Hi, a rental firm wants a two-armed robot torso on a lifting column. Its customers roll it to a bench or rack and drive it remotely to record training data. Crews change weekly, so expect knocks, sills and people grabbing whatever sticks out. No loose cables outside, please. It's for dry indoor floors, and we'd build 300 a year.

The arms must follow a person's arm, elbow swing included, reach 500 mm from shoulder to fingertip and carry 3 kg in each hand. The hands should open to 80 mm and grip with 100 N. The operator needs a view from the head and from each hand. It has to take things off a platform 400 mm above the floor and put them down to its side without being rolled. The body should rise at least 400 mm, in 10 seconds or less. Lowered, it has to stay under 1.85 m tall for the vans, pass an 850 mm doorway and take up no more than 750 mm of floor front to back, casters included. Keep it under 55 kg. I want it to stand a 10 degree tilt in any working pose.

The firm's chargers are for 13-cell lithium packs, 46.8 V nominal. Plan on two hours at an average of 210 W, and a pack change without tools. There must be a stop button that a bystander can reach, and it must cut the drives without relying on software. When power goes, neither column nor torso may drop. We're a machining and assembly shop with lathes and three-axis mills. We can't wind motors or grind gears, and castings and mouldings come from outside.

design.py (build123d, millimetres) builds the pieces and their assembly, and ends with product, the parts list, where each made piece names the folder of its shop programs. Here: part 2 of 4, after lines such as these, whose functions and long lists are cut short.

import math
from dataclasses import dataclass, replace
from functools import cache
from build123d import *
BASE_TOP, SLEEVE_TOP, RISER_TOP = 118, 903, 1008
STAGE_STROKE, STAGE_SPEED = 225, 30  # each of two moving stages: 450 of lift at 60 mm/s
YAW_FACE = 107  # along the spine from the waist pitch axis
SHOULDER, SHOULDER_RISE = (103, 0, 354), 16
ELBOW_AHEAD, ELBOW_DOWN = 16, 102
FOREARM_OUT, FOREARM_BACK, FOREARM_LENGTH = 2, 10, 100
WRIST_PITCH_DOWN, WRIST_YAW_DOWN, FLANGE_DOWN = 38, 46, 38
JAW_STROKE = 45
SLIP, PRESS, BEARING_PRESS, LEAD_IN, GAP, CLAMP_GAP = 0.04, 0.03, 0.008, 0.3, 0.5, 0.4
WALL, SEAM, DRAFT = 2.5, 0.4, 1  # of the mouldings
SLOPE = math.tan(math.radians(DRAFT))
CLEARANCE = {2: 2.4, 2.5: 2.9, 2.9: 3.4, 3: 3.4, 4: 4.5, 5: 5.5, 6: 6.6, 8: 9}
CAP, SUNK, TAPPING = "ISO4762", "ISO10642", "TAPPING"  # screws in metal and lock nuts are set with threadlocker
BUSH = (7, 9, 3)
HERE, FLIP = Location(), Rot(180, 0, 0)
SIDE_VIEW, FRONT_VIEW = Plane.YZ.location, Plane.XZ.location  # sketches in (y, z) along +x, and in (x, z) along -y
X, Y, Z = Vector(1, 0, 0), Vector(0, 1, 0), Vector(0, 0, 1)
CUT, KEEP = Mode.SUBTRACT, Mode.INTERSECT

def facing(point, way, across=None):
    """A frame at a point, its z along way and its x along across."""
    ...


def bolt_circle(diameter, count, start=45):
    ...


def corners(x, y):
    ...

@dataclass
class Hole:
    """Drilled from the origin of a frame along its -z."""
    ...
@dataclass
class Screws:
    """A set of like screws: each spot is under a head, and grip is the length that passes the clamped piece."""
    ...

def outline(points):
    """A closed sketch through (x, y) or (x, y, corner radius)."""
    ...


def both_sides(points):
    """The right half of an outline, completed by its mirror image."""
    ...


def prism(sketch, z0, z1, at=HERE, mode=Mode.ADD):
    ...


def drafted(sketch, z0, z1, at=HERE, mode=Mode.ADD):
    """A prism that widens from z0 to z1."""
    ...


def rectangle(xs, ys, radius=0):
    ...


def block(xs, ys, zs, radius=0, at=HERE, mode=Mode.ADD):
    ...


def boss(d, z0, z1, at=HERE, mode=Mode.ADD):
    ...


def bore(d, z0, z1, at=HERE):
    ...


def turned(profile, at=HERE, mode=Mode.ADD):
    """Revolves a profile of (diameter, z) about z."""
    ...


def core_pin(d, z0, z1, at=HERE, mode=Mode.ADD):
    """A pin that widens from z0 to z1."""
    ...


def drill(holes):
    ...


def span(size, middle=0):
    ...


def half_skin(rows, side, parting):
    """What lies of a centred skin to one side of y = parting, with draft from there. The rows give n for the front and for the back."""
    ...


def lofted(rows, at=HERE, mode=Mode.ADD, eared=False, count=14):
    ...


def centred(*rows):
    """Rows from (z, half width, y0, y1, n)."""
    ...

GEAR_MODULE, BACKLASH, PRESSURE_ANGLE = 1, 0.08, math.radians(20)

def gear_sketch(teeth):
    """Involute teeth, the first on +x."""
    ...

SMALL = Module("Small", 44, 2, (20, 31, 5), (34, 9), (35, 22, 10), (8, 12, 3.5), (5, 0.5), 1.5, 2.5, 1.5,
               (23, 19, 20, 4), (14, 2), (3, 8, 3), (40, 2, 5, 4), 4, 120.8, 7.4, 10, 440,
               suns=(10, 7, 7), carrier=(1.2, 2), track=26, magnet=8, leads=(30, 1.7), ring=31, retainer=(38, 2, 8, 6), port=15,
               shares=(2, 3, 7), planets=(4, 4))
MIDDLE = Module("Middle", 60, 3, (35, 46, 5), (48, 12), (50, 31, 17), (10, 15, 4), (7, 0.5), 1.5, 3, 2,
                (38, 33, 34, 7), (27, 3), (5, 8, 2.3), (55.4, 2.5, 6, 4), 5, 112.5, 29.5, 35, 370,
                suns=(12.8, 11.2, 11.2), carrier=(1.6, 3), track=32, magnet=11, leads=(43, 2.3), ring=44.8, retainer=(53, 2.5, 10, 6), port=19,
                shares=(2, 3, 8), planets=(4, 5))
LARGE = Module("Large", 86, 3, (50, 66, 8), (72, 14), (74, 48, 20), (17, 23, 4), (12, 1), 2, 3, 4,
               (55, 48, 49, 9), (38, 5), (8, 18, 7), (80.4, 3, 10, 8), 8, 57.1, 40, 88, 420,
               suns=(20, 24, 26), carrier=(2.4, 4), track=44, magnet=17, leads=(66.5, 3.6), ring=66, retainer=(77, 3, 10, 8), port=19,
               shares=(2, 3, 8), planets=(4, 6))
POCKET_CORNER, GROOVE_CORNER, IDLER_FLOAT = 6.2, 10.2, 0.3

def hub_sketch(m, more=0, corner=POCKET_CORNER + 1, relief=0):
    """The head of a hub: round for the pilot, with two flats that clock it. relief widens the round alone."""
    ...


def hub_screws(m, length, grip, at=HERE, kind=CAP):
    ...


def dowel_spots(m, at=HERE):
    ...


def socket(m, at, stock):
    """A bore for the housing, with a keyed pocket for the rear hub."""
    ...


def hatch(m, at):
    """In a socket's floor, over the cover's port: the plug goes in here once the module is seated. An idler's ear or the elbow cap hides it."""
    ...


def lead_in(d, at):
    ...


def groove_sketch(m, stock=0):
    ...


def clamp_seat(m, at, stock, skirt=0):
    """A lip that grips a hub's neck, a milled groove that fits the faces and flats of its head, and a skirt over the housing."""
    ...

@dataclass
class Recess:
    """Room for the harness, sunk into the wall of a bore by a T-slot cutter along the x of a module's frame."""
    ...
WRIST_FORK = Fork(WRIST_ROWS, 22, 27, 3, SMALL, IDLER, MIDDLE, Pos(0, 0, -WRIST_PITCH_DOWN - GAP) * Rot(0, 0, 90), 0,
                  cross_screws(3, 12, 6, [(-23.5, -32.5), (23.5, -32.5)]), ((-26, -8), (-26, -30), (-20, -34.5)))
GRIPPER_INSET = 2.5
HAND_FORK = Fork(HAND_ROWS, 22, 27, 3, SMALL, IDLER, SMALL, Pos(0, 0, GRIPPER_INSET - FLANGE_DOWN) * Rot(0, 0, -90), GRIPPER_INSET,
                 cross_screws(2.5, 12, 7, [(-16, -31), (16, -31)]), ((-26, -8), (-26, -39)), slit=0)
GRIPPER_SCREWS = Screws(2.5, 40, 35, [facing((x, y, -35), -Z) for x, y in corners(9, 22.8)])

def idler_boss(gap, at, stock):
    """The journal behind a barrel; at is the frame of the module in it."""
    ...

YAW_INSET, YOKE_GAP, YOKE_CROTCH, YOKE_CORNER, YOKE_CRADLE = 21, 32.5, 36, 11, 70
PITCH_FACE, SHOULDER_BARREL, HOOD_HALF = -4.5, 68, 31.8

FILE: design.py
# ---------------------------------------------------------------- upper arm: z = 0 is the seam under the yoke
UPPER_ARM_ROWS = ((-GAP, -34, 34, -34, 34, 2), (-21, -33.8, 33.8, -34, 33.8, 2), (-28.5, -33.5, 33.5, -32.3, 33.6, 2),
                  (-35, -33, 33, -28.3, 33.3, 2), (-45, -31, 30.5, -22, 32.6, 2.1), (-57, -26.5, 24, -15.2, 31, 2.4),
                  (-70, -26.3, 24, -24, 29, 3.2), (-88, -26, 24, -34, 24, 4), (-110, -23, 22, -30, 14, 4))
ELBOW_BARREL, ELBOW_FACE, ELBOW_WIDTH, ELBOW_BOSS, ELBOW_BLEND = 66, 25, 52, (56, 8), 4
ELBOW_AT = facing((ELBOW_FACE, -ELBOW_AHEAD, -ELBOW_DOWN), X, (0, 1, 2))
ELBOW_SCREWS = hub_screws(MIDDLE, 10, 4, ELBOW_AT * MIDDLE.rear)
ELBOW_CAP_AT, ELBOW_CAP_D, ELBOW_CAP_TOP = facing((ELBOW_FACE - ELBOW_WIDTH, -ELBOW_AHEAD, -ELBOW_DOWN), -X, Y), 65, 13.5
ELBOW_CAP_SCREWS = Screws(2, 8, (ELBOW_CAP_D - ELBOW_BOSS[0]) / 2,
                          [Rot(0, 0, turn) * facing((ELBOW_CAP_D / 2, 0, 3), X) for turn in (-25, 25)], SUNK)  # behind the elbow
YAW_AT = Pos(0, 0, YAW_INSET)
YAW_SCREWS = hub_screws(MIDDLE, 40, 32, YAW_AT * MIDDLE.rear)  # driven through the empty elbow barrel, by holes in its underside
YAW_ACCESS = ELBOW_DOWN + ELBOW_BARREL / 2 + YAW_SCREWS.spots[0].position.Z
ELBOW_RECESS = Recess(ELBOW_AT, 32, 19.5, -48.5, -28.5)
UPPER_ARM_HOLES = ELBOW_SCREWS.clear() + YAW_SCREWS.clear(counterbore=YAW_ACCESS)
ELBOW_CAP_SINKS = [replace(hole, depth=hole.depth + GAP) for hole in ELBOW_CAP_SCREWS.clear()]
ELBOW_CAP_HOLES = ELBOW_CAP_SCREWS.moved(ELBOW_CAP_AT).tapped()
# The core is a cross, which leaves the yaw hub both its flats and a land under each screw
UPPER_ARM_CORE, CORE_END = both_sides([(5, -11, 2), (5, -5, 3), (17, -5, 2), (17, 5, 2), (5, 5, 3), (5, 15, 2)]), -84


@cache
def make_upper_arm(stock=0):
    with BuildPart() as part:
        boss(ELBOW_BARREL, -ELBOW_WIDTH, 0, ELBOW_AT)
        lofted(UPPER_ARM_ROWS, count=24)
        fillet(part.edges(Select.NEW), ELBOW_BLEND)
        boss(ELBOW_BOSS[0], -ELBOW_WIDTH - ELBOW_BOSS[1], -ELBOW_WIDTH, ELBOW_AT)
        socket(MIDDLE, ELBOW_AT, stock)
        socket(MIDDLE, YAW_AT, stock)
        prism(outline(UPPER_ARM_CORE), CORE_END, 0, mode=CUT)
        if not stock:
            lead_in(MIDDLE.d, ELBOW_AT)
            lead_in(MIDDLE.d, Pos(0, 0, -GAP))
            ELBOW_RECESS.cut()
            hatch(MIDDLE, ELBOW_AT)
            drill(UPPER_ARM_HOLES + ELBOW_CAP_HOLES)
    return part.part


def elbow_cap_profiles():
    """Its outside and its inside, each from the rim to the axis, with draft."""
    d, top, inside = ELBOW_CAP_D, ELBOW_CAP_TOP, ELBOW_BOSS[0] + 0.5
    return ([(d + 0.1, 0), (d - 0.1, 5.8), (62, 6.4), (61, 10), (55, top, 2), (0, top)],
            [(inside + 0.2, 0), (inside, 8.5), (52, top - WALL), (0, top - WALL)])


def make_elbow_cap(drilled=True):
    outside, inside = elbow_cap_profiles()
    with BuildPart() as part:
        turned([*outside, *reversed(inside)])
        drill(ELBOW_CAP_SINKS if drilled else [])
    return part.part


# ---------------------------------------------------------------- forearm: x is the elbow's axis
FOREARM_ROWS = ((0, -33, 33, -39, 39, 5.5), (-8, -34, 32.5, -39, 39, 5.2), (-26, -40.5, 27.5, -35.5, 39, 3.6), (-46, -44, 22.2, -31.5, 38, 2.2),
                (-66, -43, 22.1, -31, 35.5, 2))
FOREARM_TURN = Rot(0, 0, -90)
EAR_FACE, EAR_BLEND, FOREARM_RING, RING_CROWN = ELBOW_FACE + GAP, 12, -48, -40.5
RING_TOP = [(0, RING_CROWN), (41, RING_CROWN, 14), (65, FOREARM_RING + 2.5, 3), (71, FOREARM_RING - 2), (0, FOREARM_RING - 2)]
RING_PAD_WIDTH, RING_PAD = 20, [(-19, FOREARM_ROWS[-1][0]), (-22.5, FOREARM_ROWS[-1][0]), (-22.5, -48.5), (-19, -46)]
FOREARM_HUB = facing((ELBOW_FACE, 0, 0), X, -Z)
# A half ring, let into the ear from above and behind, clamps it on the elbow's hub
EAR_CLAMP_RISE, EAR_CLAMP_WIDTH, EAR_CLAMP_TOP = 30, 53, 7.8
EAR_MOUTH = facing((ELBOW_FACE, 0, 0), X, Y) * Rot(0, 0, EAR_CLAMP_RISE)
FOREARM_CLAMP = Screws(3, 16, 9, [EAR_MOUTH * facing((9, y, 4.1), X) for y in (-22.3, 22.3)])
WRIST_ROLL_AT = Pos(FOREARM_OUT, FOREARM_BACK, GAP - FOREARM_LENGTH) * FLIP
RING_SEAT = WRIST_ROLL_AT * MIDDLE.rear
FOREARM_SCREWS = hub_screws(MIDDLE, 10, RING_CROWN - RING_SEAT.position.Z - MIDDLE.hub[3], RING_SEAT, SUNK)  # under the elbow's barrel
WAY_OUT, WAY_BACK = 27.5, FOREARM_BACK - 3  # the harness's way, over the wrist roll module's port
FOREARM_WAY = Hole(facing((WAY_OUT, WAY_BACK, -51), -Z), 6, 15)
FOREARM_HOLES = FOREARM_SCREWS.clear() + FOREARM_CLAMP.tapped() + [FOREARM_WAY]
FOREARM_CAP_HOLES = FOREARM_CLAMP.clear(counterbore=20)


@cache
def forearm_opening():
    """The room for the elbow's barrel: the ear's face sweeps into the ring's crowned top."""
    with BuildPart() as part:
        prism(outline([(-100, 200), (-100, FOREARM_RING), (EAR_FACE, FOREARM_RING, EAR_BLEND), (EAR_FACE, 200)]), -100, 100, FRONT_VIEW)
        turned(RING_TOP, Pos(FOREARM_OUT, FOREARM_BACK), CUT)
    return part.part


@cache
def make_forearm(stock=0):
    with BuildPart() as part:
        lofted(FOREARM_ROWS, FOREARM_TURN, eared=True)
        add(forearm_opening(), mode=CUT)
        prism(outline(RING_PAD), *span(RING_PAD_WIDTH, FOREARM_OUT), SIDE_VIEW)
        block((0, 50), span(EAR_CLAMP_WIDTH + 2 * CLAMP_GAP), (0, EAR_CLAMP_TOP + 0.2), at=EAR_MOUTH, mode=CUT)
        prism(groove_sketch(MIDDLE, 1), 5.5, EAR_CLAMP_TOP + 0.3, FOREARM_HUB)  # the hub's whole face bears on the ear
        if stock:
            bore(MIDDLE.hub[1] - 2 * stock, 0, MIDDLE.hub[3] - stock, FOREARM_HUB)
        else:
            clamp_seat(MIDDLE, FOREARM_HUB, 0)
        prism(outline([(-3, -15), (3, -15), (WAY_BACK + 3.5, -37), (WAY_BACK - 3.5, -37)]), 15, 31, SIDE_VIEW, CUT)
        socket(MIDDLE, WRIST_ROLL_AT, stock)
        if not stock:
            lead_in(MIDDLE.d, Pos(FOREARM_OUT, FOREARM_BACK, FOREARM_ROWS[-1][0]) * FLIP)
            drill(FOREARM_HOLES)
    return part.part


@cache
def make_forearm_clamp(stock=0):
    with BuildPart() as part:
        lofted(FOREARM_ROWS, FOREARM_TURN, eared=True)
        block((CLAMP_GAP, 50), span(EAR_CLAMP_WIDTH), (GAP, EAR_CLAMP_TOP), at=EAR_MOUTH, mode=KEEP)
        clamp_seat(MIDDLE, FOREARM_HUB, stock)
        prism(groove_sketch(MIDDLE, stock), 5, 10, FOREARM_HUB, CUT)
        if not stock:
            drill(FOREARM_CAP_HOLES)
    return part.part


# ---------------------------------------------------------------- wrist body: two crossed barrels; the pitch axis is y
WRIST_BARREL, WRIST_WIDTH, WRIST_BLEND = 51, 2 * (WRIST_FORK.gap - GAP), 30
WRIST_PITCH_AT = WRIST_FORK.drive_at
HAND_FORK_AT = Pos(0, 0, -WRIST_YAW_DOWN) * Rot(0, 0, 90)
WRIST_YAW_AT = HAND_FORK_AT * HAND_FORK.drive_at * Rot(0, 0, 180)
WRIST_SEATS = (WRIST_PITCH_AT, WRIST_YAW_AT)
WRIST_SCREWS = [hub_screws(SMALL, 8, 4, at * SMALL.rear) for at in WRIST_SEATS]
WRIST_RECESSES = [Recess(at, 32, 13, -37.5, -17.5) for at in WRIST_SEATS]
WRIST_HOLES = [hole for screws in WRIST_SCREWS for hole in screws.clear(counterbore=2.5)]


def wrist_sketch():
    """A barrel that runs by two hollow arcs into the flat ends of the other one."""
    r, half, end = WRIST_BARREL / 2, WRIST_WIDTH / 2, -2 * WRIST_YAW_DOWN
    drop = math.sqrt((r + WRIST_BLEND) ** 2 - (half + WRIST_BLEND) ** 2)
    x, y = (v * r / (r + WRIST_BLEND) for v in (half + WRIST_BLEND, -drop))
    with BuildSketch() as sketch:
        with BuildLine():
            ThreePointArc((x, y), (0, r), (-x, y))
            RadiusArc((half, -drop), (x, y), WRIST_BLEND)
            RadiusArc((-x, y), (-half, -drop), WRIST_BLEND)
            Polyline((-half, -drop), (-half, end), (half, end), (half, -drop))
        make_face()
    return sketch.face()


def make_wrist_body(stock=0):
    with BuildPart() as part:
        prism(wrist_sketch(), -40, 40, FRONT_VIEW)
        prism(wrist_sketch(), -40, 40, Pos(0, 0, -WRIST_YAW_DOWN) * FLIP * SIDE_VIEW, KEEP)
        fillet([edge for edge in part.edges() if abs(abs((edge % 0.3).X) - 1) > 1e-6 and abs(abs((edge % 0.3).Y) - 1) > 1e-6], 2.8)
        for at in WRIST_SEATS:
            idler_boss(WRIST_FORK.gap, at, stock)
            socket(SMALL, at, stock)
        if not stock:
            for recess in WRIST_RECESSES:
                lead_in(SMALL.d, recess.at)
                recess.cut()
                hatch(SMALL, recess.at)
            drill(WRIST_HOLES)
    return part.part


# ---------------------------------------------------------------- gripper: z = 0 is the wrist flange, the jaws run along x
GRIP_AT = Pos(0, 0, GRIPPER_INSET - SMALL.length) * Rot(0, 0, -90) * FLIP
GRIP_NECK, GRIP_COLLAR, GRIP_STEP, GRIP_FACE = 54, 66, -29, -47
GRIP_LIP = (36, -37)  # bore and underside of the lip that holds the module against the wrist flange
CHEEK, CHEEK_WIDTH, CHEEK_END = (28, 33.4), 36, -73
GRIP_TEETH, PINION_WIDTH, PINION_BORE, PINION_HUB = 24, 16, 5, (20, 9)
GRIP_RADIUS = GEAR_MODULE * GRIP_TEETH / 2
RAIL_Z, RAIL_X, RAIL_Y, RAIL_HEIGHT = -61, (-70, 20), (18, 24.5), 9  # MGN9H guide, holes at a pitch of 20
RACK_Z, RACK_WEB, RACK_END = (-54.5, -49), 14, -74
RACK_GAPS, RACK_PITCH = range(-17, 3), math.pi * GEAR_MODULE
GUIDE_LENGTH = 40
GUIDE_SCREWS = Screws(3, 8, CHEEK[1] - CHEEK[0], [facing((x, CHEEK[1], RAIL_Z + z), Y) for x, z in corners(8, 7.5)], SUNK)
RAIL_SCREWS = Screws(3, 6, 3, [facing((x, RAIL_Y[0] + 3, RAIL_Z), Y) for x in (-10, -30, -50)])
FINGER_SCREW = Screws(3, 14, 7, [facing((10, RAIL_Y[0] + 3, RAIL_Z), Y)])
FINGER_DOWEL, FINGER_DOWELS = (3, 10), [facing((x, RAIL_Y[0] - 1, z), -Y) for x, z in ((5, -60.5), (14.5, -70.5))]
PINION_SCREWS = hub_screws(SMALL, 20, PINION_WIDTH)
HALF_TURN = Rot(0, 0, 180)
GRIPPER_HOLES = GRIPPER_SCREWS.clear(counterbore=-GRIP_LIP[1] - GRIPPER_SCREWS.grip)
GRIPPER_HOLES += [hole for turn in (HERE, HALF_TURN) for hole in GUIDE_SCREWS.moved(turn).clear()]
RACK_HOLES = RAIL_SCREWS.tapped(through=4) + [Hole(FINGER_SCREW.spots[0] * Pos(0, 0, -3), CLEARANCE[3], 4, through=True)]
RACK_HOLES += [Hole(spot * Pos(0, 0, -1) * FLIP, FINGER_DOWEL[0], 4, ream=True, through=True) for spot in FINGER_DOWELS]
FINGER_HOLES = FINGER_SCREW.tapped() + [Hole(spot * Pos(0, 0, 3) * FLIP, FINGER_DOWEL[0], 8, ream=True) for spot in FINGER_DOWELS]
PINION_HOLES = PINION_SCREWS.clear() + [Hole(spot * FLIP, SMALL.dowel[0], SMALL.dowel[2] + 1, ream=True) for spot in dowel_spots(SMALL)]
PAD_THICKNESS, FINGER_TOP, FINGER_TIP = 1.5, -57, -148
FINGER_BLADE = [(12, -82), (12, -124), (4, FINGER_TIP, 2)]
CAMERA_RING, CAMERA_TILT = 73, 25
CAMERA_AT = Pos(0, -57, GRIP_STEP + 8) * Rot(CAMERA_TILT, 0, 0)
HOOD_SLOT = span(4), (-30.8, -26), (GRIP_STEP, -11)
CAMERA_SCREWS = Screws(2, 6, 3, [CAMERA_AT * Pos(x, -14, -2) for x in (-11, 11)])
RING_SCREWS = Screws(2.5, 10, 5, [Pos(x, 0, GRIP_STEP + 5) for x in (-30.2, 30.2)])
LEAD_HOLES = [Hole(Pos(0, -24.5), 3, 16), Hole(facing((0, -GRIP_NECK / 2, -15), -Y), 7, 6, through=True)]  # for the camera
GUARD_LENGTH, GUARD_PLATE, GUARD_GAP = 48, 1.5, 0.6
GUARD_SCREWS = Screws(2, 5, GUARD_PLATE, [facing((x, 0, GRIP_FACE - GUARD_PLATE), -Z) for x in (-30, 30)])
GRIPPER_HOLES += RING_SCREWS.tapped() + GUARD_SCREWS.tapped() + LEAD_HOLES
CAMERA_HOLES = CAMERA_SCREWS.clear(counterbore=2)


def make_gripper_body(drilled=True):
    with BuildPart() as part:
        boss(GRIP_NECK, GRIP_STEP, 0)
        boss(GRIP_COLLAR - 1, GRIP_FACE, GRIP_STEP)
        prism(outline(both_sides([(CHEEK_WIDTH / 2, -CHEEK[1]), (30, -12), (30, 12), (CHEEK_WIDTH / 2, CHEEK[1])])), GRIP_FACE, GRIP_FACE + 3)
        block(span(CHEEK_WIDTH), span(2 * CHEEK[1]), (CHEEK_END, GRIP_FACE), 2)
        block(span(80), span(2 * CHEEK[0]), (CHEEK_END, GRIP_FACE), mode=CUT)
        bore(SMALL.d, GRIP_AT.position.Z, 0)
        bore(GRIP_LIP[0], GRIP_FACE, 0)
        bore(GRIP_NECK + 0.6, GRIP_FACE, GRIP_LIP[1])
        lead_in(SMALL.d, HERE)
        drill(GRIPPER_HOLES if drilled else [])
    return part.part


def make_gripper_pinion():
    with BuildPart() as part:
        boss(PINION_HUB[0], SMALL.hub[3], SMALL.hub[3] + PINION_HUB[1])
        prism(gear_sketch(GRIP_TEETH), SMALL.hub[3] + PINION_HUB[1], SMALL.hub[3] + PINION_WIDTH)
        bore(PINION_BORE, 0, 20)
        drill(PINION_HOLES)
    return part.part


def make_pinion_guard(drilled=True):
    """It fills the wedges between the pinion and both racks, where a fingertip would be drawn in."""
    with BuildPart() as part:
        boss(GRIP_COLLAR - 1, GRIP_FACE - GUARD_PLATE, GRIP_FACE)
        block(span(GRIP_COLLAR), span(2 * RAIL_Y[0]), (RACK_Z[0], GRIP_FACE), mode=KEEP)
        block(span(GUARD_LENGTH), span(2 * (GRIP_RADIUS - GEAR_MODULE - GUARD_GAP)), (RACK_Z[0], GRIP_FACE), 3)
        bore(2 * (GRIP_RADIUS + GEAR_MODULE + GUARD_GAP), RACK_Z[0], GRIP_FACE)
        drill(GUARD_SCREWS.clear() if drilled else [])
    return part.part


def make_rack(toothed=True):
    tip, root = GRIP_RADIUS - GEAR_MODULE, GRIP_RADIUS + 1.25 * GEAR_MODULE
    half = [(math.pi * GEAR_MODULE / 2 + BACKLASH) / 2 + (GRIP_RADIUS - y) * math.tan(PRESSURE_ANGLE) for y in (tip, root)]
    with BuildPart() as part:
        block(RAIL_X, (tip, RAIL_Y[0]), RACK_Z)
        block(RAIL_X, (RACK_WEB, RAIL_Y[0]), (RAIL_Z - RAIL_HEIGHT / 2, RACK_Z[0]))
        block((PAD_THICKNESS, RAIL_X[1]), (RACK_WEB, RAIL_Y[0]), (RACK_END, RAIL_Z))
        if toothed:
            with BuildSketch(Plane.XY.offset(RACK_Z[0])):
                with Locations([(k * RACK_PITCH, 0) for k in RACK_GAPS]):
                    Polygon((-half[0], tip), (half[0], tip), (half[1], root), (-half[1], root), align=None)
            extrude(amount=RACK_Z[1] - RACK_Z[0], mode=CUT)
        drill(RACK_HOLES)
    return part.part


def make_guide_rail():
    """With the end stop that keeps it in its block."""
    with BuildPart() as part:
        block(RAIL_X, RAIL_Y, span(RAIL_HEIGHT, RAIL_Z))
        for z in span(RAIL_HEIGHT, RAIL_Z):
            block(RAIL_X, (21.5, 23), span(2, z), mode=CUT)
        block((RAIL_X[0], -JAW_STROKE - GUIDE_LENGTH / 2), (RAIL_Y[1], RAIL_Y[1] + 2), span(5, RAIL_Z))
        drill(RAIL_SCREWS.clear(counterbore=4) + FINGER_SCREW.clear(counterbore=4))
    return part.part


def make_guide_block():
    with BuildPart() as part:
        block(span(GUIDE_LENGTH), (RAIL_Y[0] + 2, CHEEK[0]), span(20, RAIL_Z))
        block(span(GUIDE_LENGTH), (RAIL_Y[0], RAIL_Y[1] + 0.05), span(RAIL_HEIGHT + 0.1, RAIL_Z), mode=CUT)
        for z in span(RAIL_HEIGHT, RAIL_Z):
            block(span(GUIDE_LENGTH), (21.55, 22.95), span(1.8, z))
        drill(GUIDE_SCREWS.tapped())
    return part.part


def make_finger(drilled=True):
    back = [(PAD_THICKNESS, FINGER_TOP), (18, FINGER_TOP), (18, -80), (14, -120), (6, FINGER_TIP), (PAD_THICKNESS, FINGER_TIP)]
    face = [(RACK_WEB, FINGER_TOP), (RACK_WEB, RACK_END), *both_sides(FINGER_BLADE), (1 - RACK_WEB, RACK_END), (1 - RACK_WEB, FINGER_TOP)]
    with BuildPart() as part:
        prism(outline(back), -20, 20, FRONT_VIEW)
        prism(outline(face), 0, 30, SIDE_VIEW, KEEP)
        for k, z in enumerate(range(-84, -120, -11)):  # lattice
            s = (-1) ** k
            prism(outline([(8.5 * s, z + 8, 1.6), (8.5 * s, z - 8, 1.6), (-8.5 * s, z, 1.6)]), 8, 30, SIDE_VIEW, CUT)
        drill(FINGER_HOLES if drilled else [])
    return part.part


def make_finger_pad():
    with BuildPart() as part:
        prism(outline(both_sides(FINGER_BLADE)), 0, PAD_THICKNESS)
    return part.part


def make_camera_bracket(drilled=True):
    with BuildPart() as part:
        boss(CAMERA_RING, GRIP_STEP, GRIP_STEP + 8)
        prism(outline(both_sides([(25, -24), (17, -42), (17, -57)])), GRIP_STEP + 2, GRIP_STEP + 8)
        prism(outline(both_sides([(17, 0), (17, -26, 4)])), -5, 0, CAMERA_AT)
        block(span(11), (-32.3, -26), (GRIP_STEP + 8, -9), 1)  # hood over the camera's lead
        bore(GRIP_NECK + 0.4, GRIP_STEP, 0)
        block(span(4), (-56, -26), (GRIP_STEP, GRIP_STEP + 6), mode=CUT)
        block(*HOOD_SLOT, mode=CUT)
        drill(RING_SCREWS.clear(counterbore=3) + (CAMERA_HOLES if drilled else []))
    return part.part


def make_wrist_camera():
    with BuildPart() as part:
        block(span(30), (-25, -4), (-11, -5), 2, CAMERA_AT)
        turned([(0, -11), (15, -11), (15, -18), (11, -18), (9, -17), (0, -17)], CAMERA_AT * Pos(0, -14))
        drill(CAMERA_SCREWS.tapped())
    return part.part

# ---------------------------------------------------------------- torso: z is the spine, from the waist pitch axis
TORSO_ROWS = centred((107, 69, -55, 61, 4.5, 7), (113, 74, -59, 65, 4.5, 8), (130, 78, -62, 66, 4.5, 8.5), (155, 92, -66, 67, 5, 9),
                     (180, 102, -69, 68, 5, 9), (240, 105, -73, 69, 5, 9), (290, 107, -78, 69, 5, 9), (335, 110, -76, 68, 4.5, 7.5),
                     (370, 108, -68, 65, 4, 5.5), (389, 103, -57, 59, 3.5, 4), (399, 91, -46, 52, 3, 3.2))
TORSO_ROOM = centred((109, 67.3, -53.3, 59.6, 4.5, 7.3), (114.3, 71.7, -56.8, 62.6, 4.5, 8.2), (131, 75.6, -59.6, 63.5, 4.5, 8.8),
                     (156, 89.6, -63.6, 64.5, 5, 9.4), (180, 99.4, -66.5, 65.5, 5, 9.4), (240, 102.5, -70.5, 66.5, 5, 9.4),
                     (290, 104.5, -75.5, 66.5, 5, 9.4), (335, 107.5, -73.5, 65.5, 4.5, 7.7), (369, 105.5, -65.7, 62.6, 4, 5.6),
                     (387.5, 101, -55, 56.8, 3.5, 4.1), (396.7, 90, -44.6, 50.2, 3, 3.2))
TORSO_BOTTOM, TORSO_TOP, SHOULDER_FLAT = 108, 398, 5
FRAME_HALF, FRAME_SHEET = 45, 3  # the frame and all that it carries
FRAME_FACE = FRAME_HALF + FRAME_SHEET
WAIST_YAW_AT = Pos(0, 0, YAW_FACE) * Rot(0, 0, 90) * FLIP
FLOOR_Z = (YAW_FACE + LARGE.length + 2, YAW_FACE + LARGE.length + 20)
FLOOR_SCREWS = hub_screws(LARGE, 16, 5.5, WAIST_YAW_AT * LARGE.rear)
NECK_PLATE_Z, NECK_LAND = (385, 393), (102, 40)
PITCH_AXIS = Pos(*SHOULDER) * Rot(0, -SHOULDER_RISE, 0)
ALONG_X = Rot(0, 90, 0)
PITCH_AT = PITCH_AXIS * ALONG_X * Pos(0, 0, PITCH_FACE)
MOUNT_Z = (-MIDDLE.length - MIDDLE.hub[3] - 4, -28)
MOUNT_SCREWS = hub_screws(MIDDLE, 10, 4, MIDDLE.rear)
MOUNT_SIDE_SCREWS = Screws(4, 10, FRAME_SHEET, [facing((x, s * FRAME_FACE, z), s * Y) for s in (-1, 1) for x, z in ((-12, -35), (12, -35), (0, -53))])
MOUNT_PLACES = (PITCH_AT, HALF_TURN * PITCH_AT)
FLOOR_SIDE_SCREWS = Screws(4, 10, FRAME_SHEET, [facing((x, s * FRAME_FACE, FLOOR_Z[0] + 7), s * Y) for s in (-1, 1) for x in (-50, -18, 18, 50)])
NECK_SIDE_SCREWS = Screws(3, 8, FRAME_SHEET, [facing((x, s * FRAME_FACE, NECK_PLATE_Z[0] + 3.5), s * Y) for s in (-1, 1) for x in (-16, 16)], SUNK)
BAY_SHEET, BAY_PLAY, BAY_LIP, BAY_X = 2, 0.3, 14, (-74, 92)
BATTERY_MIDDLE = FLOOR_Z[1] + BAY_SHEET + BAY_PLAY + 58
BATTERY_X, BATTERY_Y, BATTERY_Z = (-78, 104), (-42, 36), span(116, BATTERY_MIDDLE)
BAY_Y, BAY_Z = ((low - BAY_PLAY, high + BAY_PLAY) for low, high in (BATTERY_Y, BATTERY_Z))
BAY_END = BATTERY_X[0] - 1
BAY_TAB, BAY_SIDE_WINDOW, BAY_ROOF_WINDOW, SOCKET_WINDOW = (100, 14), (120, 84), (132, 62), (12.4, 30.4)
BAY_SCREWS = Screws(3, 8, BAY_SHEET, [Pos(x, 23, BAY_Z[0]) for x in (-34, 34)], SUNK)
BAY_KEY_Y = -23
BAY_KEYS = Screws(3, 8, BAY_SHEET, [Pos(x, BAY_KEY_Y, BAY_Z[0]) for x in (-34, 34)])  # their heads run in the pack's groove, and refuse it upside down
SOCKET_SCREWS = Screws(2, 5, 3, [facing((BAY_END - 5, 0, z), -X) for z in span(42, BATTERY_MIDDLE)])
BAY_HOLES = BAY_SCREWS.clear() + BAY_KEYS.clear() + SOCKET_SCREWS.tapped(BAY_SHEET)
SHELL_SCREWS = {side: Screws(3, 6, 3, [facing((s * x, side * (FRAME_FACE + 3), z), side * Y) for s in (-1, 1) for x, z in places])
                for side, places in ((-1, ((34, 178), (34, 376))), (1, ((66, 178), (86, 351))))}
SHELL_VENTS = {-1: ((-51, -47.5), (195, 285)), 1: ((38, 53), (333, 337))}  # in both flanks: the chest's let air in, the back's out
STRAP_X, STRAP_EYE = 62, (8, 378)  # a lifting eye in the back plate behind each window: diameter, height
BELLY, CREASE = ((-58.9, 118), (-61, 130), (-65, 155), (-68, 180), (-72, 240), (-76.6, 282)), (-80, 288)  # (y, z) of the flat under the chest
WEB_SHEET, WEB_X, WEB_HEIGHT, WEB_WINDOW = 2, (-84, -58), 108, (20, 54)
WEB_SCREWS = Screws(3, 5, WEB_SHEET, [facing((WEB_X[1] - 7, s * (FRAME_FACE + WEB_SHEET), BATTERY_MIDDLE + z), s * Y)
                                      for s in (-1, 1) for z in (-47, 0, 47)])
STANDOFF, FAN_STANDOFF = 4, 7
FRAME_BUSH_AT = facing((0, FRAME_FACE, FLOOR_Z[1] - 4), Y)
POWER_BOARD, POWER_BOARD_AT = (110, 64, 1.6), facing((0, FRAME_FACE + STANDOFF, 222), Y, X)
POWER_SCREWS = Screws(3, 10, STANDOFF + POWER_BOARD[2], [Pos(x, y, POWER_BOARD[2]) for x, y in corners(50, 27)])
POWER_PEGS = {"Right arm": [(-48, -7)], "Waist and lift": [(x, 25) for x in span(4.7)], "Left arm": [(48, -16)],
              "AI computer": [(48, 17.6)], "Control computer": [(48, y) for y in span(7.7, 2.4)]}  # of the Micro-Fit 3.0 sockets
CONTROL_AT, AI_AT = facing((0, FRAME_FACE, 290), Y, X), facing((0, -FRAME_FACE, 274), -Y, X)
COMPUTER_SCREWS = Screws(3, 10, 7, [Pos(x, y, 7) for x, y in corners(45, 24)])
FAN_PLACES = [facing((x, -FRAME_FACE - FAN_STANDOFF, 220), -Y, X) for x in (-21, 21)]
FAN_SCREWS = Screws(3, 20, 10 + FAN_STANDOFF, [Pos(s * 16, s * 16, 10) for s in (-1, 1)], SUNK)
SPEAKER_AT = facing((0, -FRAME_FACE, 352), -Y, X)
SPEAKER_SCREWS = Screws(3, 6, 2, [Pos(x, 0, 2) for x in (-23, 23)])
NECK_SCREWS = Screws(2.9, 16, 8, [facing((x, y, TORSO_TOP - 8), -Z) for x, y in corners(45, 13)], TAPPING)
TIP_ROOMS = [Hole(spot * Pos(0, 0, -SHELL_SCREWS[-1].length), CLEARANCE[3], 3) for spot in SHELL_SCREWS[-1].spots[::2]]
FLOOR_HOLES = FLOOR_SCREWS.clear(counterbore=5.5) + FLOOR_SIDE_SCREWS.tapped() + BAY_SCREWS.tapped() + BAY_KEYS.tapped() + TIP_ROOMS
MOUNT_HOLES = MOUNT_SCREWS.clear() + MOUNT_SIDE_SCREWS.tapped() + [Hole(Pos(0, 0, MOUNT_Z[0]) * FLIP, 12, 4, through=True)]
NECK_PLATE_HOLES = NECK_SCREWS.clear(counterbore=5) + NECK_SIDE_SCREWS.tapped()


def make_torso_floor():
    with BuildPart() as part:
        block(span(116), span(2 * FRAME_HALF), FLOOR_Z, 2)
        prism(hub_sketch(LARGE, SLIP / 2, POCKET_CORNER), 0, LARGE.hub[3], WAIST_YAW_AT * LARGE.rear, CUT)
        for x in (-47, 47):
            block(span(14, x), span(62), FLOOR_Z, 5.5, mode=CUT)
        block(span(12), (-8, 60), (FLOOR_Z[1] - 8, FLOOR_Z[1]), 5.5, mode=CUT)  # way for the waist harness
        bore(16, *FLOOR_Z)
        drill(FLOOR_HOLES)
    return part.part


def make_shoulder_mount(stock=0):
    with BuildPart() as part:
        prism(outline(both_sides([(18, FRAME_HALF, 2), (33, 14, 8), (33, -14, 8), (18, -FRAME_HALF, 2)])), *MOUNT_Z)
        block((23, 40), span(100), (MOUNT_Z[0], -MIDDLE.length - 2), mode=CUT)  # clears the battery
        socket(replace(MIDDLE, d=MIDDLE.d - 2 * stock), HERE, 0)
        lead_in(MIDDLE.d, Pos(0, 0, MOUNT_Z[1]))
        drill(MOUNT_HOLES)
    return part.part


def make_neck_plate():
    with BuildPart() as part:
        prism(outline(both_sides([(28, -FRAME_HALF, 2), (54, -23, 2), (54, 23, 2), (28, FRAME_HALF, 2)])), *NECK_PLATE_Z)
        block(*map(span, NECK_LAND), (NECK_PLATE_Z[1], TORSO_TOP), 5)
        block(span(74), span(28), (NECK_PLATE_Z[0], TORSO_TOP), 8, mode=CUT)
        drill(NECK_PLATE_HOLES)
    return part.part


def upright_holes(side):
    """side: -1 the chest's plate, 1 the back's."""
    passing = [FLOOR_SIDE_SCREWS, NECK_SIDE_SCREWS, *(MOUNT_SIDE_SCREWS.moved(at) for at in MOUNT_PLACES)]
    holding = [SHELL_SCREWS[side], WEB_SCREWS, POWER_SCREWS.moved(POWER_BOARD_AT), COMPUTER_SCREWS.moved(CONTROL_AT), COMPUTER_SCREWS.moved(AI_AT),
               SPEAKER_SCREWS.moved(SPEAKER_AT), *(FAN_SCREWS.moved(at) for at in FAN_PLACES)]
    holes = [hole for screws in passing for hole in screws.clear()] + [hole for screws in holding for hole in screws.tapped(FRAME_SHEET)]
    return [hole for hole in holes if hole.at.position.Y * side > 0]


def upright_sketch(side):
    eye, level = STRAP_EYE
    ear = [(STRAP_X + 9, level - 8, 4), (STRAP_X + 9, level + 9, 8), (STRAP_X - 18, level + 9, 6)]
    wing = [(74, 300, 10), (93, 340, 6), (93, 360, 6), *ear] if side > 0 else [(74, 300, 10), (82, 335, 6), (74, 366, 6)]
    with BuildSketch() as sketch:
        add(outline(both_sides([(74, FLOOR_Z[0], 5), *wing, (28, NECK_PLATE_Z[1] + 1, 4)])))
        with Locations((0, CONTROL_AT.position.Z if side > 0 else AI_AT.position.Z)):
            RectangleRounded(74, 44, 8, mode=CUT)
        if side > 0:
            with Locations((0, 352), (0, POWER_BOARD_AT.position.Z)):
                RectangleRounded(64, 40, 8, mode=CUT)
            with Locations((0, FRAME_BUSH_AT.position.Z)):
                Circle(BUSH[1] / 2, mode=CUT)
            with Locations((-STRAP_X, level), (STRAP_X, level)):
                Circle(eye / 2, mode=CUT)
        else:
            with Locations([(at.position.X, at.position.Z) for at in (*FAN_PLACES, SPEAKER_AT)]):
                Circle(16, mode=CUT)
            with Locations((0, 320)):  # for leads, and for the air that goes on over the battery to the back
                RectangleRounded(64, 18, 6, mode=CUT)
    return sketch.face()


def make_upright(side):
    with BuildPart() as part:
        prism(upright_sketch(side), -side * FRAME_HALF, -side * FRAME_FACE, FRONT_VIEW)
        drill(upright_holes(side))
    return part.part


def make_side_web():
    """A channel round the right edges of both frame plates. It takes the shear between them when the torso is bowed."""
    t, (back, tip), half = WEB_SHEET, WEB_X, FRAME_FACE + WEB_SHEET
    outside = [(tip, -half), (back, -half, 2 * t), (back, half, 2 * t), (tip, half)]
    inside = [(tip, FRAME_FACE), (back + t, FRAME_FACE, t), (back + t, -FRAME_FACE, t), (tip, -FRAME_FACE)]
    with BuildPart() as part:
        prism(outline(outside + inside), *span(WEB_HEIGHT, BATTERY_MIDDLE))
        block(span(WEB_WINDOW[0]), span(WEB_WINDOW[1], BATTERY_MIDDLE), (back, back + t), 4, SIDE_VIEW, CUT)
        drill(WEB_SCREWS.clear())
    return part.part


LATCH_X, LATCH_WIDTH = (81, 87), 12
CATCH_WINDOW = (LATCH_X[0] - 1, LATCH_X[1]), span(LATCH_WIDTH + 2)


def make_battery_bay():
    """A lipped channel, open to the back, with a tab for the socket."""
    t, end, front, (tab_width, tab_end) = BAY_SHEET, BAY_END, BAY_Y[0], BAY_TAB
    with BuildPart() as part:
        block((front - t, BAY_Y[1] + t), (BAY_Z[0] - t, BAY_Z[1] + t), BAY_X, 2 * t, SIDE_VIEW)
        block(BAY_Y, BAY_Z, BAY_X, t, SIDE_VIEW, CUT)
        block(BAY_X, (0, 50), (BAY_Z[0] + BAY_LIP, BAY_Z[1] - BAY_LIP), mode=CUT)
        prism(outline([(BAY_X[0], front), (end, front, t), (end, tab_end), (end - t, tab_end), (end - t, front - t, 2 * t), (BAY_X[0], front - t)]),
              *span(tab_width, BATTERY_MIDDLE))
        block(span(BAY_SIDE_WINDOW[0]), span(BAY_SIDE_WINDOW[1], BATTERY_MIDDLE), (0, 50), 10, FRONT_VIEW, CUT)
        block(span(BAY_ROOF_WINDOW[0]), span(BAY_ROOF_WINDOW[1], sum(BAY_Y) / 2), (BAY_Z[1], BAY_Z[1] + t), 10, mode=CUT)
        block((end - t, end), span(SOCKET_WINDOW[0]), span(SOCKET_WINDOW[1], BATTERY_MIDDLE), mode=CUT)
        block(*CATCH_WINDOW, (BAY_Z[0] - t, BAY_Z[0]), mode=CUT)
        drill(BAY_HOLES)
    return part.part


def make_battery():
    face, middle, under = BATTERY_X[1], BATTERY_MIDDLE, BATTERY_Z[0]
    with BuildPart() as part:
        block(BATTERY_Y, BATTERY_Z, BATTERY_X, 6, SIDE_VIEW)
        chamfer(part.faces().sort_by(Axis.X)[-1].edges(), 1.5)
        chamfer(part.faces().sort_by(Axis.X)[0].edges(), 3)  # leads it from the shell's window into the bay
        block((BATTERY_X[0], 40), span(7.5, BAY_KEY_Y), (under, under + 3.5), mode=CUT)  # keying groove
        for z in (middle - 26, middle + 26):  # latch pockets
            block((-26, 12), span(30, z), (face - 1.5, face), 7, SIDE_VIEW, CUT)
            block((-23, 9), span(20, z), (face - 9, face), 5, SIDE_VIEW, CUT)
        prism(outline([(33, middle - 8), (33, middle + 8), (16, middle + 11, 5), (5, middle, 5), (16, middle - 11, 5)]), face - 1.5, face, SIDE_VIEW,
              CUT)
        boss(14, face - 2, face - 0.3, SIDE_VIEW * Pos(17, middle))  # button
        for y in range(0, -24, -6):  # charge lamps
            bore(2.6, face - 1.5, face, SIDE_VIEW * Pos(y, middle))
        prism(outline([(LATCH_X[0], under), (LATCH_X[1], under), (LATCH_X[1], under - 1)]), *span(LATCH_WIDTH), FRONT_VIEW)
    return part.part


def make_battery_socket():
    panel = BAY_END - BAY_SHEET
    with BuildPart() as part:
        block(span(12), span(30, BATTERY_MIDDLE), (panel - 9, BATTERY_X[0]), 1, SIDE_VIEW)
        block(span(16), span(50, BATTERY_MIDDLE), (panel - SOCKET_SCREWS.grip, panel), 3, SIDE_VIEW)
        drill(SOCKET_SCREWS.clear())
    return part.part


def make_power_board():
    with BuildPart() as part:
        block(span(POWER_BOARD[0]), span(POWER_BOARD[1]), (0, POWER_BOARD[2]))
        for spot in POWER_SCREWS.spots:
            bore(3.2, -5, 5, spot)
        for peg in sum(POWER_PEGS.values(), []):
            bore(3, -5, 5, Pos(*peg))
    return part.part


def make_computer(height):
    """A module on its carrier board, with four feet and a finned heat sink."""
    with BuildPart() as part:
        block(span(100), span(58), (4.4, 6), 3)
        for spot in COMPUTER_SCREWS.spots:
            boss(7, -COMPUTER_SCREWS.grip, 0, spot)
        block(span(70), span(45), (6, 10))
        for x in range(-33, 34, 6):
            block(span(1.5, x), span(45), (10, height))
        for x in (-43, 43):  # sockets
            block(span(10, x), span(30), (6, 12))
        drill(COMPUTER_SCREWS.clear())
    return part.part


def make_fan():
    """A blower. It draws from the gap beneath it, and blows along +y into the AI computer's fins."""
    with BuildPart() as part:
        block(span(40), span(40), (0, 10), 3)
        bore(35, 1, 9)
        bore(26, 0, 1)
        block((-15, 11), (0, 20), (1, 9), mode=CUT)
        boss(16, 2, 9)
        for spot in bolt_circle(23, 7):
            block(span(9), span(1), (2, 8), at=spot)
        drill([replace(hole, depth=10) for hole in FAN_SCREWS.clear()])
    return part.part


def make_speaker():
    with BuildPart() as part:
        block(span(54), span(12), (0, 2), 4)
        turned([(0, 0), (36, 0), (36, 12), (32, 12), (12, 7), (0, 8)])
        drill(SPEAKER_SCREWS.clear())
    return part.part


def shell_flats(wall=0):
    """Cuts the flats at waist, neck and shoulders, with draft from the seam."""
    ridge = outline(both_sides([(0, -wall), (100, -wall - 100 * SLOPE), (100, 40)]))
    for at in (Pos(0, 0, TORSO_BOTTOM) * FLIP, Pos(0, 0, TORSO_TOP), *(at * Pos(0, 0, SHOULDER_FLAT) for at in MOUNT_PLACES)):
        prism(ridge, -100, 100, at * SIDE_VIEW, CUT)


def belly_flat(wall=0):
    """What is cut away for the flat of the belly, which ends in the crease under the chest."""
    ahead = CREASE[0] - 5
    with BuildSketch() as sketch:
        with BuildLine():
            Spline(BELLY)
            Polyline(BELLY[-1], CREASE, (ahead, CREASE[1]), (ahead, BELLY[0][1] - 40), BELLY[0])
        make_face()
    return Solid.extrude(sketch.face(), Z * 200).moved(SIDE_VIEW * Pos(wall, 0, -100))


def shell_outside(side):
    with BuildPart() as part:
        add(half_skin(TORSO_ROWS, side, side * SEAM / 2))
        shell_flats()
        if side < 0:
            add(belly_flat(), mode=CUT)
    return part.part


def shell_room(side):
    with BuildPart() as part:
        add(half_skin(TORSO_ROOM, side, -side))
        shell_flats(WALL)
        if side < 0:
            add(belly_flat(WALL), mode=CUT)
        for spot in SHELL_SCREWS[side].spots:
            core_pin(10, -SHELL_SCREWS[side].grip, 40, spot, CUT)
    return part.part


def shell_notches():
    """The openings that cross the seam."""
    (front, back), (low, high), (wide, deep) = BATTERY_Y, BATTERY_Z, (size / 2 + 0.5 for size in NECK_LAND)
    with BuildPart() as part:
        boss(LARGE.d + 3, TORSO_BOTTOM - 5, TORSO_BOTTOM + 8)
        prism(outline(both_sides([(wide, -deep, 5), (wide + 0.5, 0), (wide, deep, 5)])), TORSO_TOP - 8, TORSO_TOP + 5)
        for at in MOUNT_PLACES:
            boss(72, -8, 10, at)
        prism(outline([(front - 0.8, low - 0.8, 6.5), (0, low - 1.4), (back + 0.8, low - 0.8, 6.5),
                       (back + 0.8, high + 0.8, 6.5), (0, high + 1.4), (front - 0.8, high + 0.8, 6.5)]), 90, 112, SIDE_VIEW)
        shell_flats()
    return part.part


def shell_windows(side):
    with BuildPart() as part:
        for spot in SHELL_SCREWS[side].spots:
            core_pin(6, 0, 30, spot)
            core_pin(CLEARANCE[3], -SHELL_SCREWS[side].grip, 0, spot)
        if side < 0:
            drafted(outline([(-19, 364, 1), (0, 348, 1), (19, 364, 1)]), 60, 85, FRONT_VIEW)  # speaker port
        else:
            for x in (-STRAP_X, STRAP_X):
                drafted(rectangle(span(17, x), (371, 390), 3), -40, -70, FRONT_VIEW)  # over the lifting eyes
    return part.part


def shell_vent(side, flank):
    with BuildPart() as part:
        drafted(rectangle(*SHELL_VENTS[side], 1.5), 88 * flank, 112 * flank, SIDE_VIEW)
    return part.part


def make_shell(side):
    """side: -1 the chest, 1 the back."""
    with BuildPart() as part:
        add(shell_outside(side))
        for hollow in (shell_room(side), shell_notches(), shell_windows(side), shell_vent(side, -1), shell_vent(side, 1)):
            add(hollow, mode=CUT)
    return part.part


# ---------------------------------------------------------------- head
NECK_ROWS = centred((TORSO_TOP, 79, -46, 52, 3.2), (403, 70, -42, 49, 2.9), (412, 52, -37, 43, 2.5), (425, 37.5, -33.5, 36, 2.3),
                    (442, 31.8, -32, 31.5, 2.2), (459, 30.6, -31, 30, 2.2))  # the throat leans back for draft
NECK_ROOM = centred((TORSO_TOP - 1, 75, -43.4, 49.6, 3.2), (402, 66.3, -39.5, 46.5, 2.9), (411, 49.5, -34.6, 40.6, 2.5),
                    (424, 35.2, -31, 33.7, 2.3), (442, 29.3, -29.5, 29, 2.2), (456.5, 28.2, -28.6, 27.7, 2.2))
CHIN, CHIN_BACK, NECK_DISH, BROW, HEAD_FLOOR = 446, -12, 450, 511, 516
HEAD_ROWS = centred((CHIN, 25, -56, 0, 3.2), (456, 33, -61, 8, 3.2), (474, 44, -68, 22, 3.2), (495, 53, -74, 40, 3.1), (514, 57, -78, 51, 3),
                    (532, 57, -81, 53, 2.9), (550, 53.5, -80, 48, 2.8), (566, 44, -70, 36, 2.5), (578, 30, -53, 20, 2.2), (585, 15, -34, 2, 2),
                    (587, 5, -22, -10, 2))
HEAD_ROOM = centred((HEAD_FLOOR, 54, -40, 48.7, 2.5), (532, 54, -46, 50.5, 2.5), (549, 51, -58, 45.8, 2.5), (564, 42.4, -63, 34.5, 2.45),
                    (575.5, 29, -49, 19, 2.2), (583, 12, -29, -3, 2))
FACE, RIM_WIDTH, RIM_DEPTH = [(16, 456, 24), (39, 484, 55), (50, 526, 30), (38, 546, 20), (0, 553, 120)], 2.5, 3
# Seen from the side, (y, z): the face sweeps back from the brow to two slim cheeks and out again to the chin; behind them the nape is open.
FACE_LINE = [(-53, 440), (-55, 462, 40), (-44, 512, 40), (-60, 540, 90), (-92, 572)]
NAPE_LINE = [(CHIN_BACK - GAP, CHIN - 5), (CHIN_BACK - GAP, NECK_ROWS[-1][0]), (-37, NECK_ROWS[-1][0], 12), (-29, BROW, 10), (80, BROW), (80, CHIN - 5)]
NECK_LEAD = (0, -24)
CAMERA_WAY = [((48.8, -34, 520), (0, -0.3, -1)), ((45.5, -39, 496), (-0.25, -0.2, -1)), ((36.5, -42, 474), (-0.65, 0, -1)),
              ((18, -36, 452.5), (-1, 0.5, -0.3)), ((*NECK_LEAD, CHIN - 4), (-0.2, 0, -1))]  # down the left cheek
WASHER_Z = (CHIN - WALL - 4, CHIN - WALL)  # a steel washer spreads a knock on the head over the neck's top
CHIN_SCREWS = Screws(2.9, 13, CHIN - WASHER_Z[0],
                     [facing((s * x, CHIN_BACK - y, WASHER_Z[0]), -Z) for s in (-1, 1) for x, y in ((9, 10), (15, 6.5))], TAPPING)
STEREO_WIDTH, STEREO_FACE = 80, ((-77, HEAD_FLOOR), (-87, 532))  # the lower and the upper edge of its face, (y, z)
STEREO_SCREWS = Screws(3, 8, 2.5, [facing((x, -40, HEAD_FLOOR - 2.5), -Z) for x in (-15, 15)], CAP)


def neck_top(wall=0):
    """Cuts the seat for the chin, and the dish behind it."""
    seat, back = CHIN - wall, CHIN_BACK + wall
    prism(outline([(-80, seat), (back, seat), (back + 1, seat + 30), (-80, seat + 30)]), -50, 50, SIDE_VIEW, CUT)
    drafted(rectangle(span(42 + 2 * wall), (-35, 19 + wall), 18 + wall), NECK_DISH - wall, NECK_DISH + 20, mode=CUT)


def neck_outside():
    with BuildPart() as part:
        lofted(NECK_ROWS)
        neck_top()
    return part.part


def neck_room():
    with BuildPart() as part:
        lofted(NECK_ROOM)
        neck_top(WALL)
        for hole in NECK_SCREWS.tapped():
            core_pin(6, 0, -30, hole.at, CUT)
            boss(hole.d, -hole.depth, 0, hole.at)
    return part.part


def neck_windows():
    with BuildPart() as part:
        for spot in CHIN_SCREWS.spots:
            core_pin(CLEARANCE[3], WALL - CHIN_SCREWS.grip, -CHIN_SCREWS.grip, spot)
        core_pin(7, CHIN - WALL, CHIN, Pos(NECK_LEAD[0] + 1, NECK_LEAD[1]))
    return part.part


def make_neck_cowl():
    with BuildPart() as part:
        add(neck_outside())
        add(neck_room(), mode=CUT)
        add(neck_windows(), mode=CUT)
    return part.part


def neck_washer_sketch():
    return outline(both_sides([(4, -21, 2), (4, -27.5, 1), (10, -27.5, 3), (19.5, -21.5, 8), (25.5, -11, 8), (25.5, -2, 2)]))


def make_neck_washer():
    with BuildPart() as part:
        prism(neck_washer_sketch(), *WASHER_Z)
        drill(CHIN_SCREWS.clear())
    return part.part


def face_sketch():
    return outline(both_sides(FACE))


def before_face(depth=0, mode=CUT):
    """All that lies ahead of the face's line, set back by depth."""
    prism(outline([*FACE_LINE, (-120, FACE_LINE[-1][1]), (-120, FACE_LINE[0][1])]), -70, 70, Pos(0, depth) * SIDE_VIEW, mode)


@cache
def rim_rebate():
    with BuildPart() as part:
        prism(Face(face_sketch().outer_wire().offset_2d(RIM_WIDTH)), 36, 100, FRONT_VIEW)
        before_face(RIM_DEPTH, KEEP)
    return part.part


def make_head_shell():
    """A dome on two cheeks that meet at the chin; the face is open."""
    with BuildPart() as part:
        lofted(HEAD_ROWS)
        before_face()
        add(rim_rebate(), mode=CUT)
        prism(outline(NAPE_LINE), -70, 70, SIDE_VIEW, CUT)
        prism(face_sketch() & rectangle(span(140), (CHIN, BROW + GAP)), -100, 100, FRONT_VIEW, CUT)
        prism(face_sketch() & rectangle(span(140), (HEAD_FLOOR, 600)), 26, 100, FRONT_VIEW, CUT)
        lofted(HEAD_ROOM, mode=CUT)
        way = Edge.make_spline([Vector(point) for point, _ in CAMERA_WAY], [Vector(heading) for _, heading in CAMERA_WAY])
        sweep(Face(Wire.make_circle(2, Plane(way @ 0, z_dir=way % 0))), way, mode=CUT)
        drill(CHIN_SCREWS.tapped() + STEREO_SCREWS.clear(counterbore=4))
    return part.part


def make_face_rim():
    with BuildPart() as part:
        add(rim_rebate())
        lofted(HEAD_ROWS, mode=KEEP)
        before_face()
        prism(face_sketch(), 0, 100, FRONT_VIEW, CUT)
    return part.part


def make_stereo_camera():
    """Its lenses look a little downward, from under the brow."""
    (low, high), half = (Vector(0, y, z) for y, z in STEREO_FACE), STEREO_WIDTH / 2
    face = facing((low + high) / 2, X.cross(high - low), X)
    with BuildPart() as part:
        prism(outline([(-34, HEAD_FLOOR), *((*edge, 2) for edge in STEREO_FACE), (-62, 545), (-34, 545)]), -half, half, SIDE_VIEW)
        prism(outline(both_sides([(half, HEAD_FLOOR, 3), (half, 537, 6), (half - 13, 546)])), 0, 100, FRONT_VIEW, KEEP)
        for x in (-30, 30):
            boss(15, -2, 2, face * Pos(x, 0))
            bore(12, 1, 3, face * Pos(x, 0))
        block(span(16), span(4, -4), (-0.8, 2), 1.5, face, CUT)  # status lamp
        drill(STEREO_SCREWS.tapped())
    return part.part


# ---------------------------------------------------------------- base
BASE_THICKNESS, LEG_WIDTH, BASE_WAIST, BASE_BLEND = 12, 90, 112, 50
BASE_UNDER = BASE_TOP - BASE_THICKNESS
LEGS = ((266, -373, -49), (272, 181, 39))  # front and rear: the caster's place, and the way that the leg points
CASTER_PLACES = [Pos(s * x, y, BASE_UNDER) * Rot(0, 0, 90 + s * (way - 90)) for x, y, way in LEGS for s in (1, -1)]
CASTER_HEADINGS = (-120, -120, 85, -85)
WHEEL_D, WHEEL_WIDTH, CASTER_TRAIL = 75, 28, 26
WHEEL_AT = Pos(CASTER_TRAIL, 0, WHEEL_D / 2 - BASE_UNDER) * Rot(90, 0, 0)
CASTER_SCREWS = Screws(5, 20, BASE_THICKNESS, [Pos(x, 0, BASE_THICKNESS) for x in (-14, 14)], SUNK)
CASTER_TAIL_SCREW = Screws(6, 10, 4, [Pos(-46, 0, -4) * FLIP])
FOOT_SIZE, FOOT_CORNER, FOOT_TOP = 156, 8, BASE_TOP + 6
FOOT_SCREWS = Screws(6, 16, 6, [Pos(x, y, FOOT_TOP) for x, y in corners(68, 68)], SUNK)
BASE_HOLES = FOOT_SCREWS.tapped(BASE_THICKNESS) + [hole for at in CASTER_PLACES for hole in
                                                   CASTER_SCREWS.moved(at).clear() + CASTER_TAIL_SCREW.moved(at).tapped()]


def base_sketch():
    """Four legs with round tips, which run into a short waist."""
    half = LEG_WIDTH / 2

    def edge_at(at, flank, x):
        """Where a leg's edge crosses x."""
        start, way = (at * Pos(0, flank * half)).position, Plane(at).x_dir
        return x, start.Y + (x - start.X) * way.Y / way.X

    def tip(at):
        return [(*tuple((at * Pos(half, y)).position)[:2], half - 1) for y in (-half, half)]

    front, back = CASTER_PLACES[::2]
    return outline(both_sides([(*edge_at(front, -1, 0), BASE_BLEND), *tip(front), (*edge_at(front, 1, BASE_WAIST), BASE_BLEND),
                               (*edge_at(back, -1, BASE_WAIST), BASE_BLEND), *tip(back), (*edge_at(back, 1, BASE_WAIST), BASE_BLEND)]))


def make_base_cross():
    with BuildPart() as part:
        prism(base_sketch(), BASE_UNDER, BASE_TOP)
        drill(BASE_HOLES)
    return part.part


def make_caster_plate():
    with BuildPart() as part:
        turned([(0, 0), (64, 0), (64, -5), (58, -7), (60, -11), (14, -11), (14, -17), (22, -17), (22, -20), (0, -20)])
        block((-56, 0), span(34), (-4, 0), 6)
        drill(CASTER_SCREWS.tapped(through=11) + CASTER_TAIL_SCREW.clear())
    return part.part


def make_caster_fork():
    """With its axle and its brake pedal."""
    axle = WHEEL_AT.position.Z
    cheek = [(-26, -16), (60, -16), (60, -34, 3), (37, -34, 4), (37, axle - 10, 9), (14, axle - 10, 9), (-24, -28)]
    pedal = [(28, -13), (62, -13), (70, -17), (92, -13), (93, -16), (70, -21), (66, -30), (62, -30), (60, -19), (28, -19)]
    with BuildPart() as part:
        turned([(14.2, -11.1), (60, -11.1), (62, -18), (52, -29), (48, -29), (54, -16.9), (14.2, -16.9)])
        for ys in ((-21, -18), (18, 21)):
            prism(outline(cheek), *ys, FRONT_VIEW)
        prism(outline(pedal), -20, 20, FRONT_VIEW)
        boss(8, -21, 21, WHEEL_AT)
        for s in (-1, 1):
            boss(14, 21 * s, 26 * s, WHEEL_AT)
            for x in (36, 53):  # rivets
                boss(6, 21 * s, 22.5 * s, FRONT_VIEW * Pos(x, -25))
    return part.part


def make_caster_wheel():
    half = [(8.1, 17.8), (20, 17.8), (22, 9), (54, 9), (58, WHEEL_WIDTH / 2), (WHEEL_D, WHEEL_WIDTH / 2, 4)]
    with BuildPart() as part:
        turned([*half, *[(p[0], -p[1], *p[2:]) for p in reversed(half)]])
    return part.part


# ---------------------------------------------------------------- column
TUBE_WALL, PAD_PLAY, PAD_HEIGHT, PEG, PEG_SINK, PEG_INSET, PORT_SCREW = 2.5, 0.15, 30, 4, 5, 8, 5
PAD_LEAD_IN, PEG_PRESS = 0.8, 0.08  # pads are graded by thickness and picked for each pair of tubes; nominal here
DECK_Z, FLOOR_PLATE_Z = (400, 416), (445, 453)  # the drive
FINGER_GAP = 25  # stays open over the sleeve and over the cap when the column is down
CAP_UNDER, CAP_LIP, CAP_SIZE = SLEEVE_TOP + FINGER_GAP, 2, 120
CAP_TOP = CAP_UNDER + 10
RISER_UNDER = CAP_TOP + FINGER_GAP


@dataclass(eq=False)
class Stage:
    """An extruded tube with chamfered corners and a screw port in each."""
    width: float
    corner: float
    z0: float
    z1: float
    side_port: tuple = ()  # where the ports lie on the side walls instead

    @property
    def ports(self):
        inset = (self.width - self.corner) / 2 - 3.5
        return corners(*self.side_port or (inset, inset))

    def screws(self, length, grip, top, kind=CAP):
        spots = [Pos(x, y, self.z1 + grip) if top else Pos(x, y, self.z0 - grip) * FLIP for x, y in self.ports]
        return Screws(PORT_SCREW, length, grip, spots, kind)


SLEEVE, MIDDLE_STAGE = Stage(124, 6, FOOT_TOP, SLEEVE_TOP), Stage(116, 14, DECK_Z[1], CAP_TOP - CAP_LIP)
INNER_STAGE = Stage(108, 22, FLOOR_PLATE_Z[1], RISER_UNDER, (48, 26))
SLEEVE_LINES = (-24, 24)
PEGS = {SLEEVE: (-37, -28, 28, 37), MIDDLE_STAGE: (-16, -7, 7, 16)}  # of the pads inside that stage
PAD_WIDTH = {SLEEVE: 83, MIDDLE_STAGE: 61}
SLEEVE_SCREWS, DECK_SCREWS = SLEEVE.screws(20, 6, False, SUNK), MIDDLE_STAGE.screws(30, 16, False)
CAP_SCREWS = Screws(2, 4, (CAP_SIZE - MIDDLE_STAGE.width) / 2,
                    [Rot(0, 0, 90 * k) * facing((x, CAP_SIZE / 2, CAP_UNDER + 4.5), Y) for k in range(4) for x in PEGS[SLEEVE]], SUNK)
INNER_SCREWS, RISER_SCREWS = INNER_STAGE.screws(20, 8, False), INNER_STAGE.screws(30, 16, True)
LIFT_TEETH, MOTOR_TEETH, LEAD, LEAD_SCREW_D, JOURNAL = 48, 32, 3, 14, 10
LIFT_BEARING, WHEEL_HUB, WHEEL_FACE, MOTOR_SHAFT, MOTOR_PINION_WIDTH = (10, 30, 14), (16, 6), 8, 8, 12
WHEEL_KEY, MOTOR_KEY = (3, 6.4), (2, 5)  # DIN 6885 keyways: width, and depth from the axis
THREAD_LENGTH, JOURNAL_LENGTH = 260, LIFT_BEARING[2] + WHEEL_HUB[1] + WHEEL_FACE
UP_SCREW, DOWN_SCREW = Pos(26, -15), Pos(-26, -15)
MOTOR_AT = Pos(0, -15 + math.sqrt((GEAR_MODULE * (LIFT_TEETH + MOTOR_TEETH) / 2) ** 2 - 26 ** 2), DECK_Z[0])
MOTOR_SCREWS = Screws(3, 16, 10, [Pos(0, 0, 10) * spot for spot in bolt_circle(34, 4, 0)])
DECK_SEATS = [facing(screw.position + Z * z, way, MOTOR_AT.position - screw.position - Z * DECK_Z[0])
              for screw, z, way in ((UP_SCREW, DECK_Z[1], Z), (DOWN_SCREW, DECK_Z[0], -Z))]  # x points to the motor
DECK_EYE, BEARING_PLATE = LIFT_BEARING[1] - 5, (36, 3)
PLATE_SCREWS = Screws(3, 10, BEARING_PLATE[1], [Pos(x, y, BEARING_PLATE[1]) for x, y in corners(13.5, 13.5)], SUNK)
NUT_BODY, NUT_FLANGE, NUT_CIRCLE = (22, 20), (36, 5), 29
STAND_TOP = DECK_Z[0] - THREAD_LENGTH + STAGE_STROKE + NUT_BODY[1]
NUT_SCREWS = Screws(3, 12, NUT_FLANGE[1], [Pos(0, 0, NUT_FLANGE[1]) * spot for spot in bolt_circle(NUT_CIRCLE, 3, 60)])
LOWER_NUT_AT, UPPER_NUT_AT = DOWN_SCREW * Pos(0, 0, STAND_TOP), UP_SCREW * Pos(0, 0, FLOOR_PLATE_Z[0]) * FLIP
STAND_SCREWS = Screws(3, 12, 6, [DOWN_SCREW * Pos(0, 0, BASE_TOP) * spot * FLIP for spot in bolt_circle(NUT_CIRCLE, 3, 60)], SUNK)
STOP_SCREW = Screws(5, 12, 2, [Pos(0, 0, THREAD_LENGTH + 2)])
STOP_RING = (22, DECK_Z[0] - STAND_TOP - NUT_FLANGE[1])  # outside and height; each nut's flange meets one when the column is down
POST_AT, POST_SIZE, POST_LENGTH = Pos(0, 44, DECK_Z[1]), 8, 275
POST_SCREW = Screws(4, 25, 16, [Pos(0, 0, -16) * FLIP])
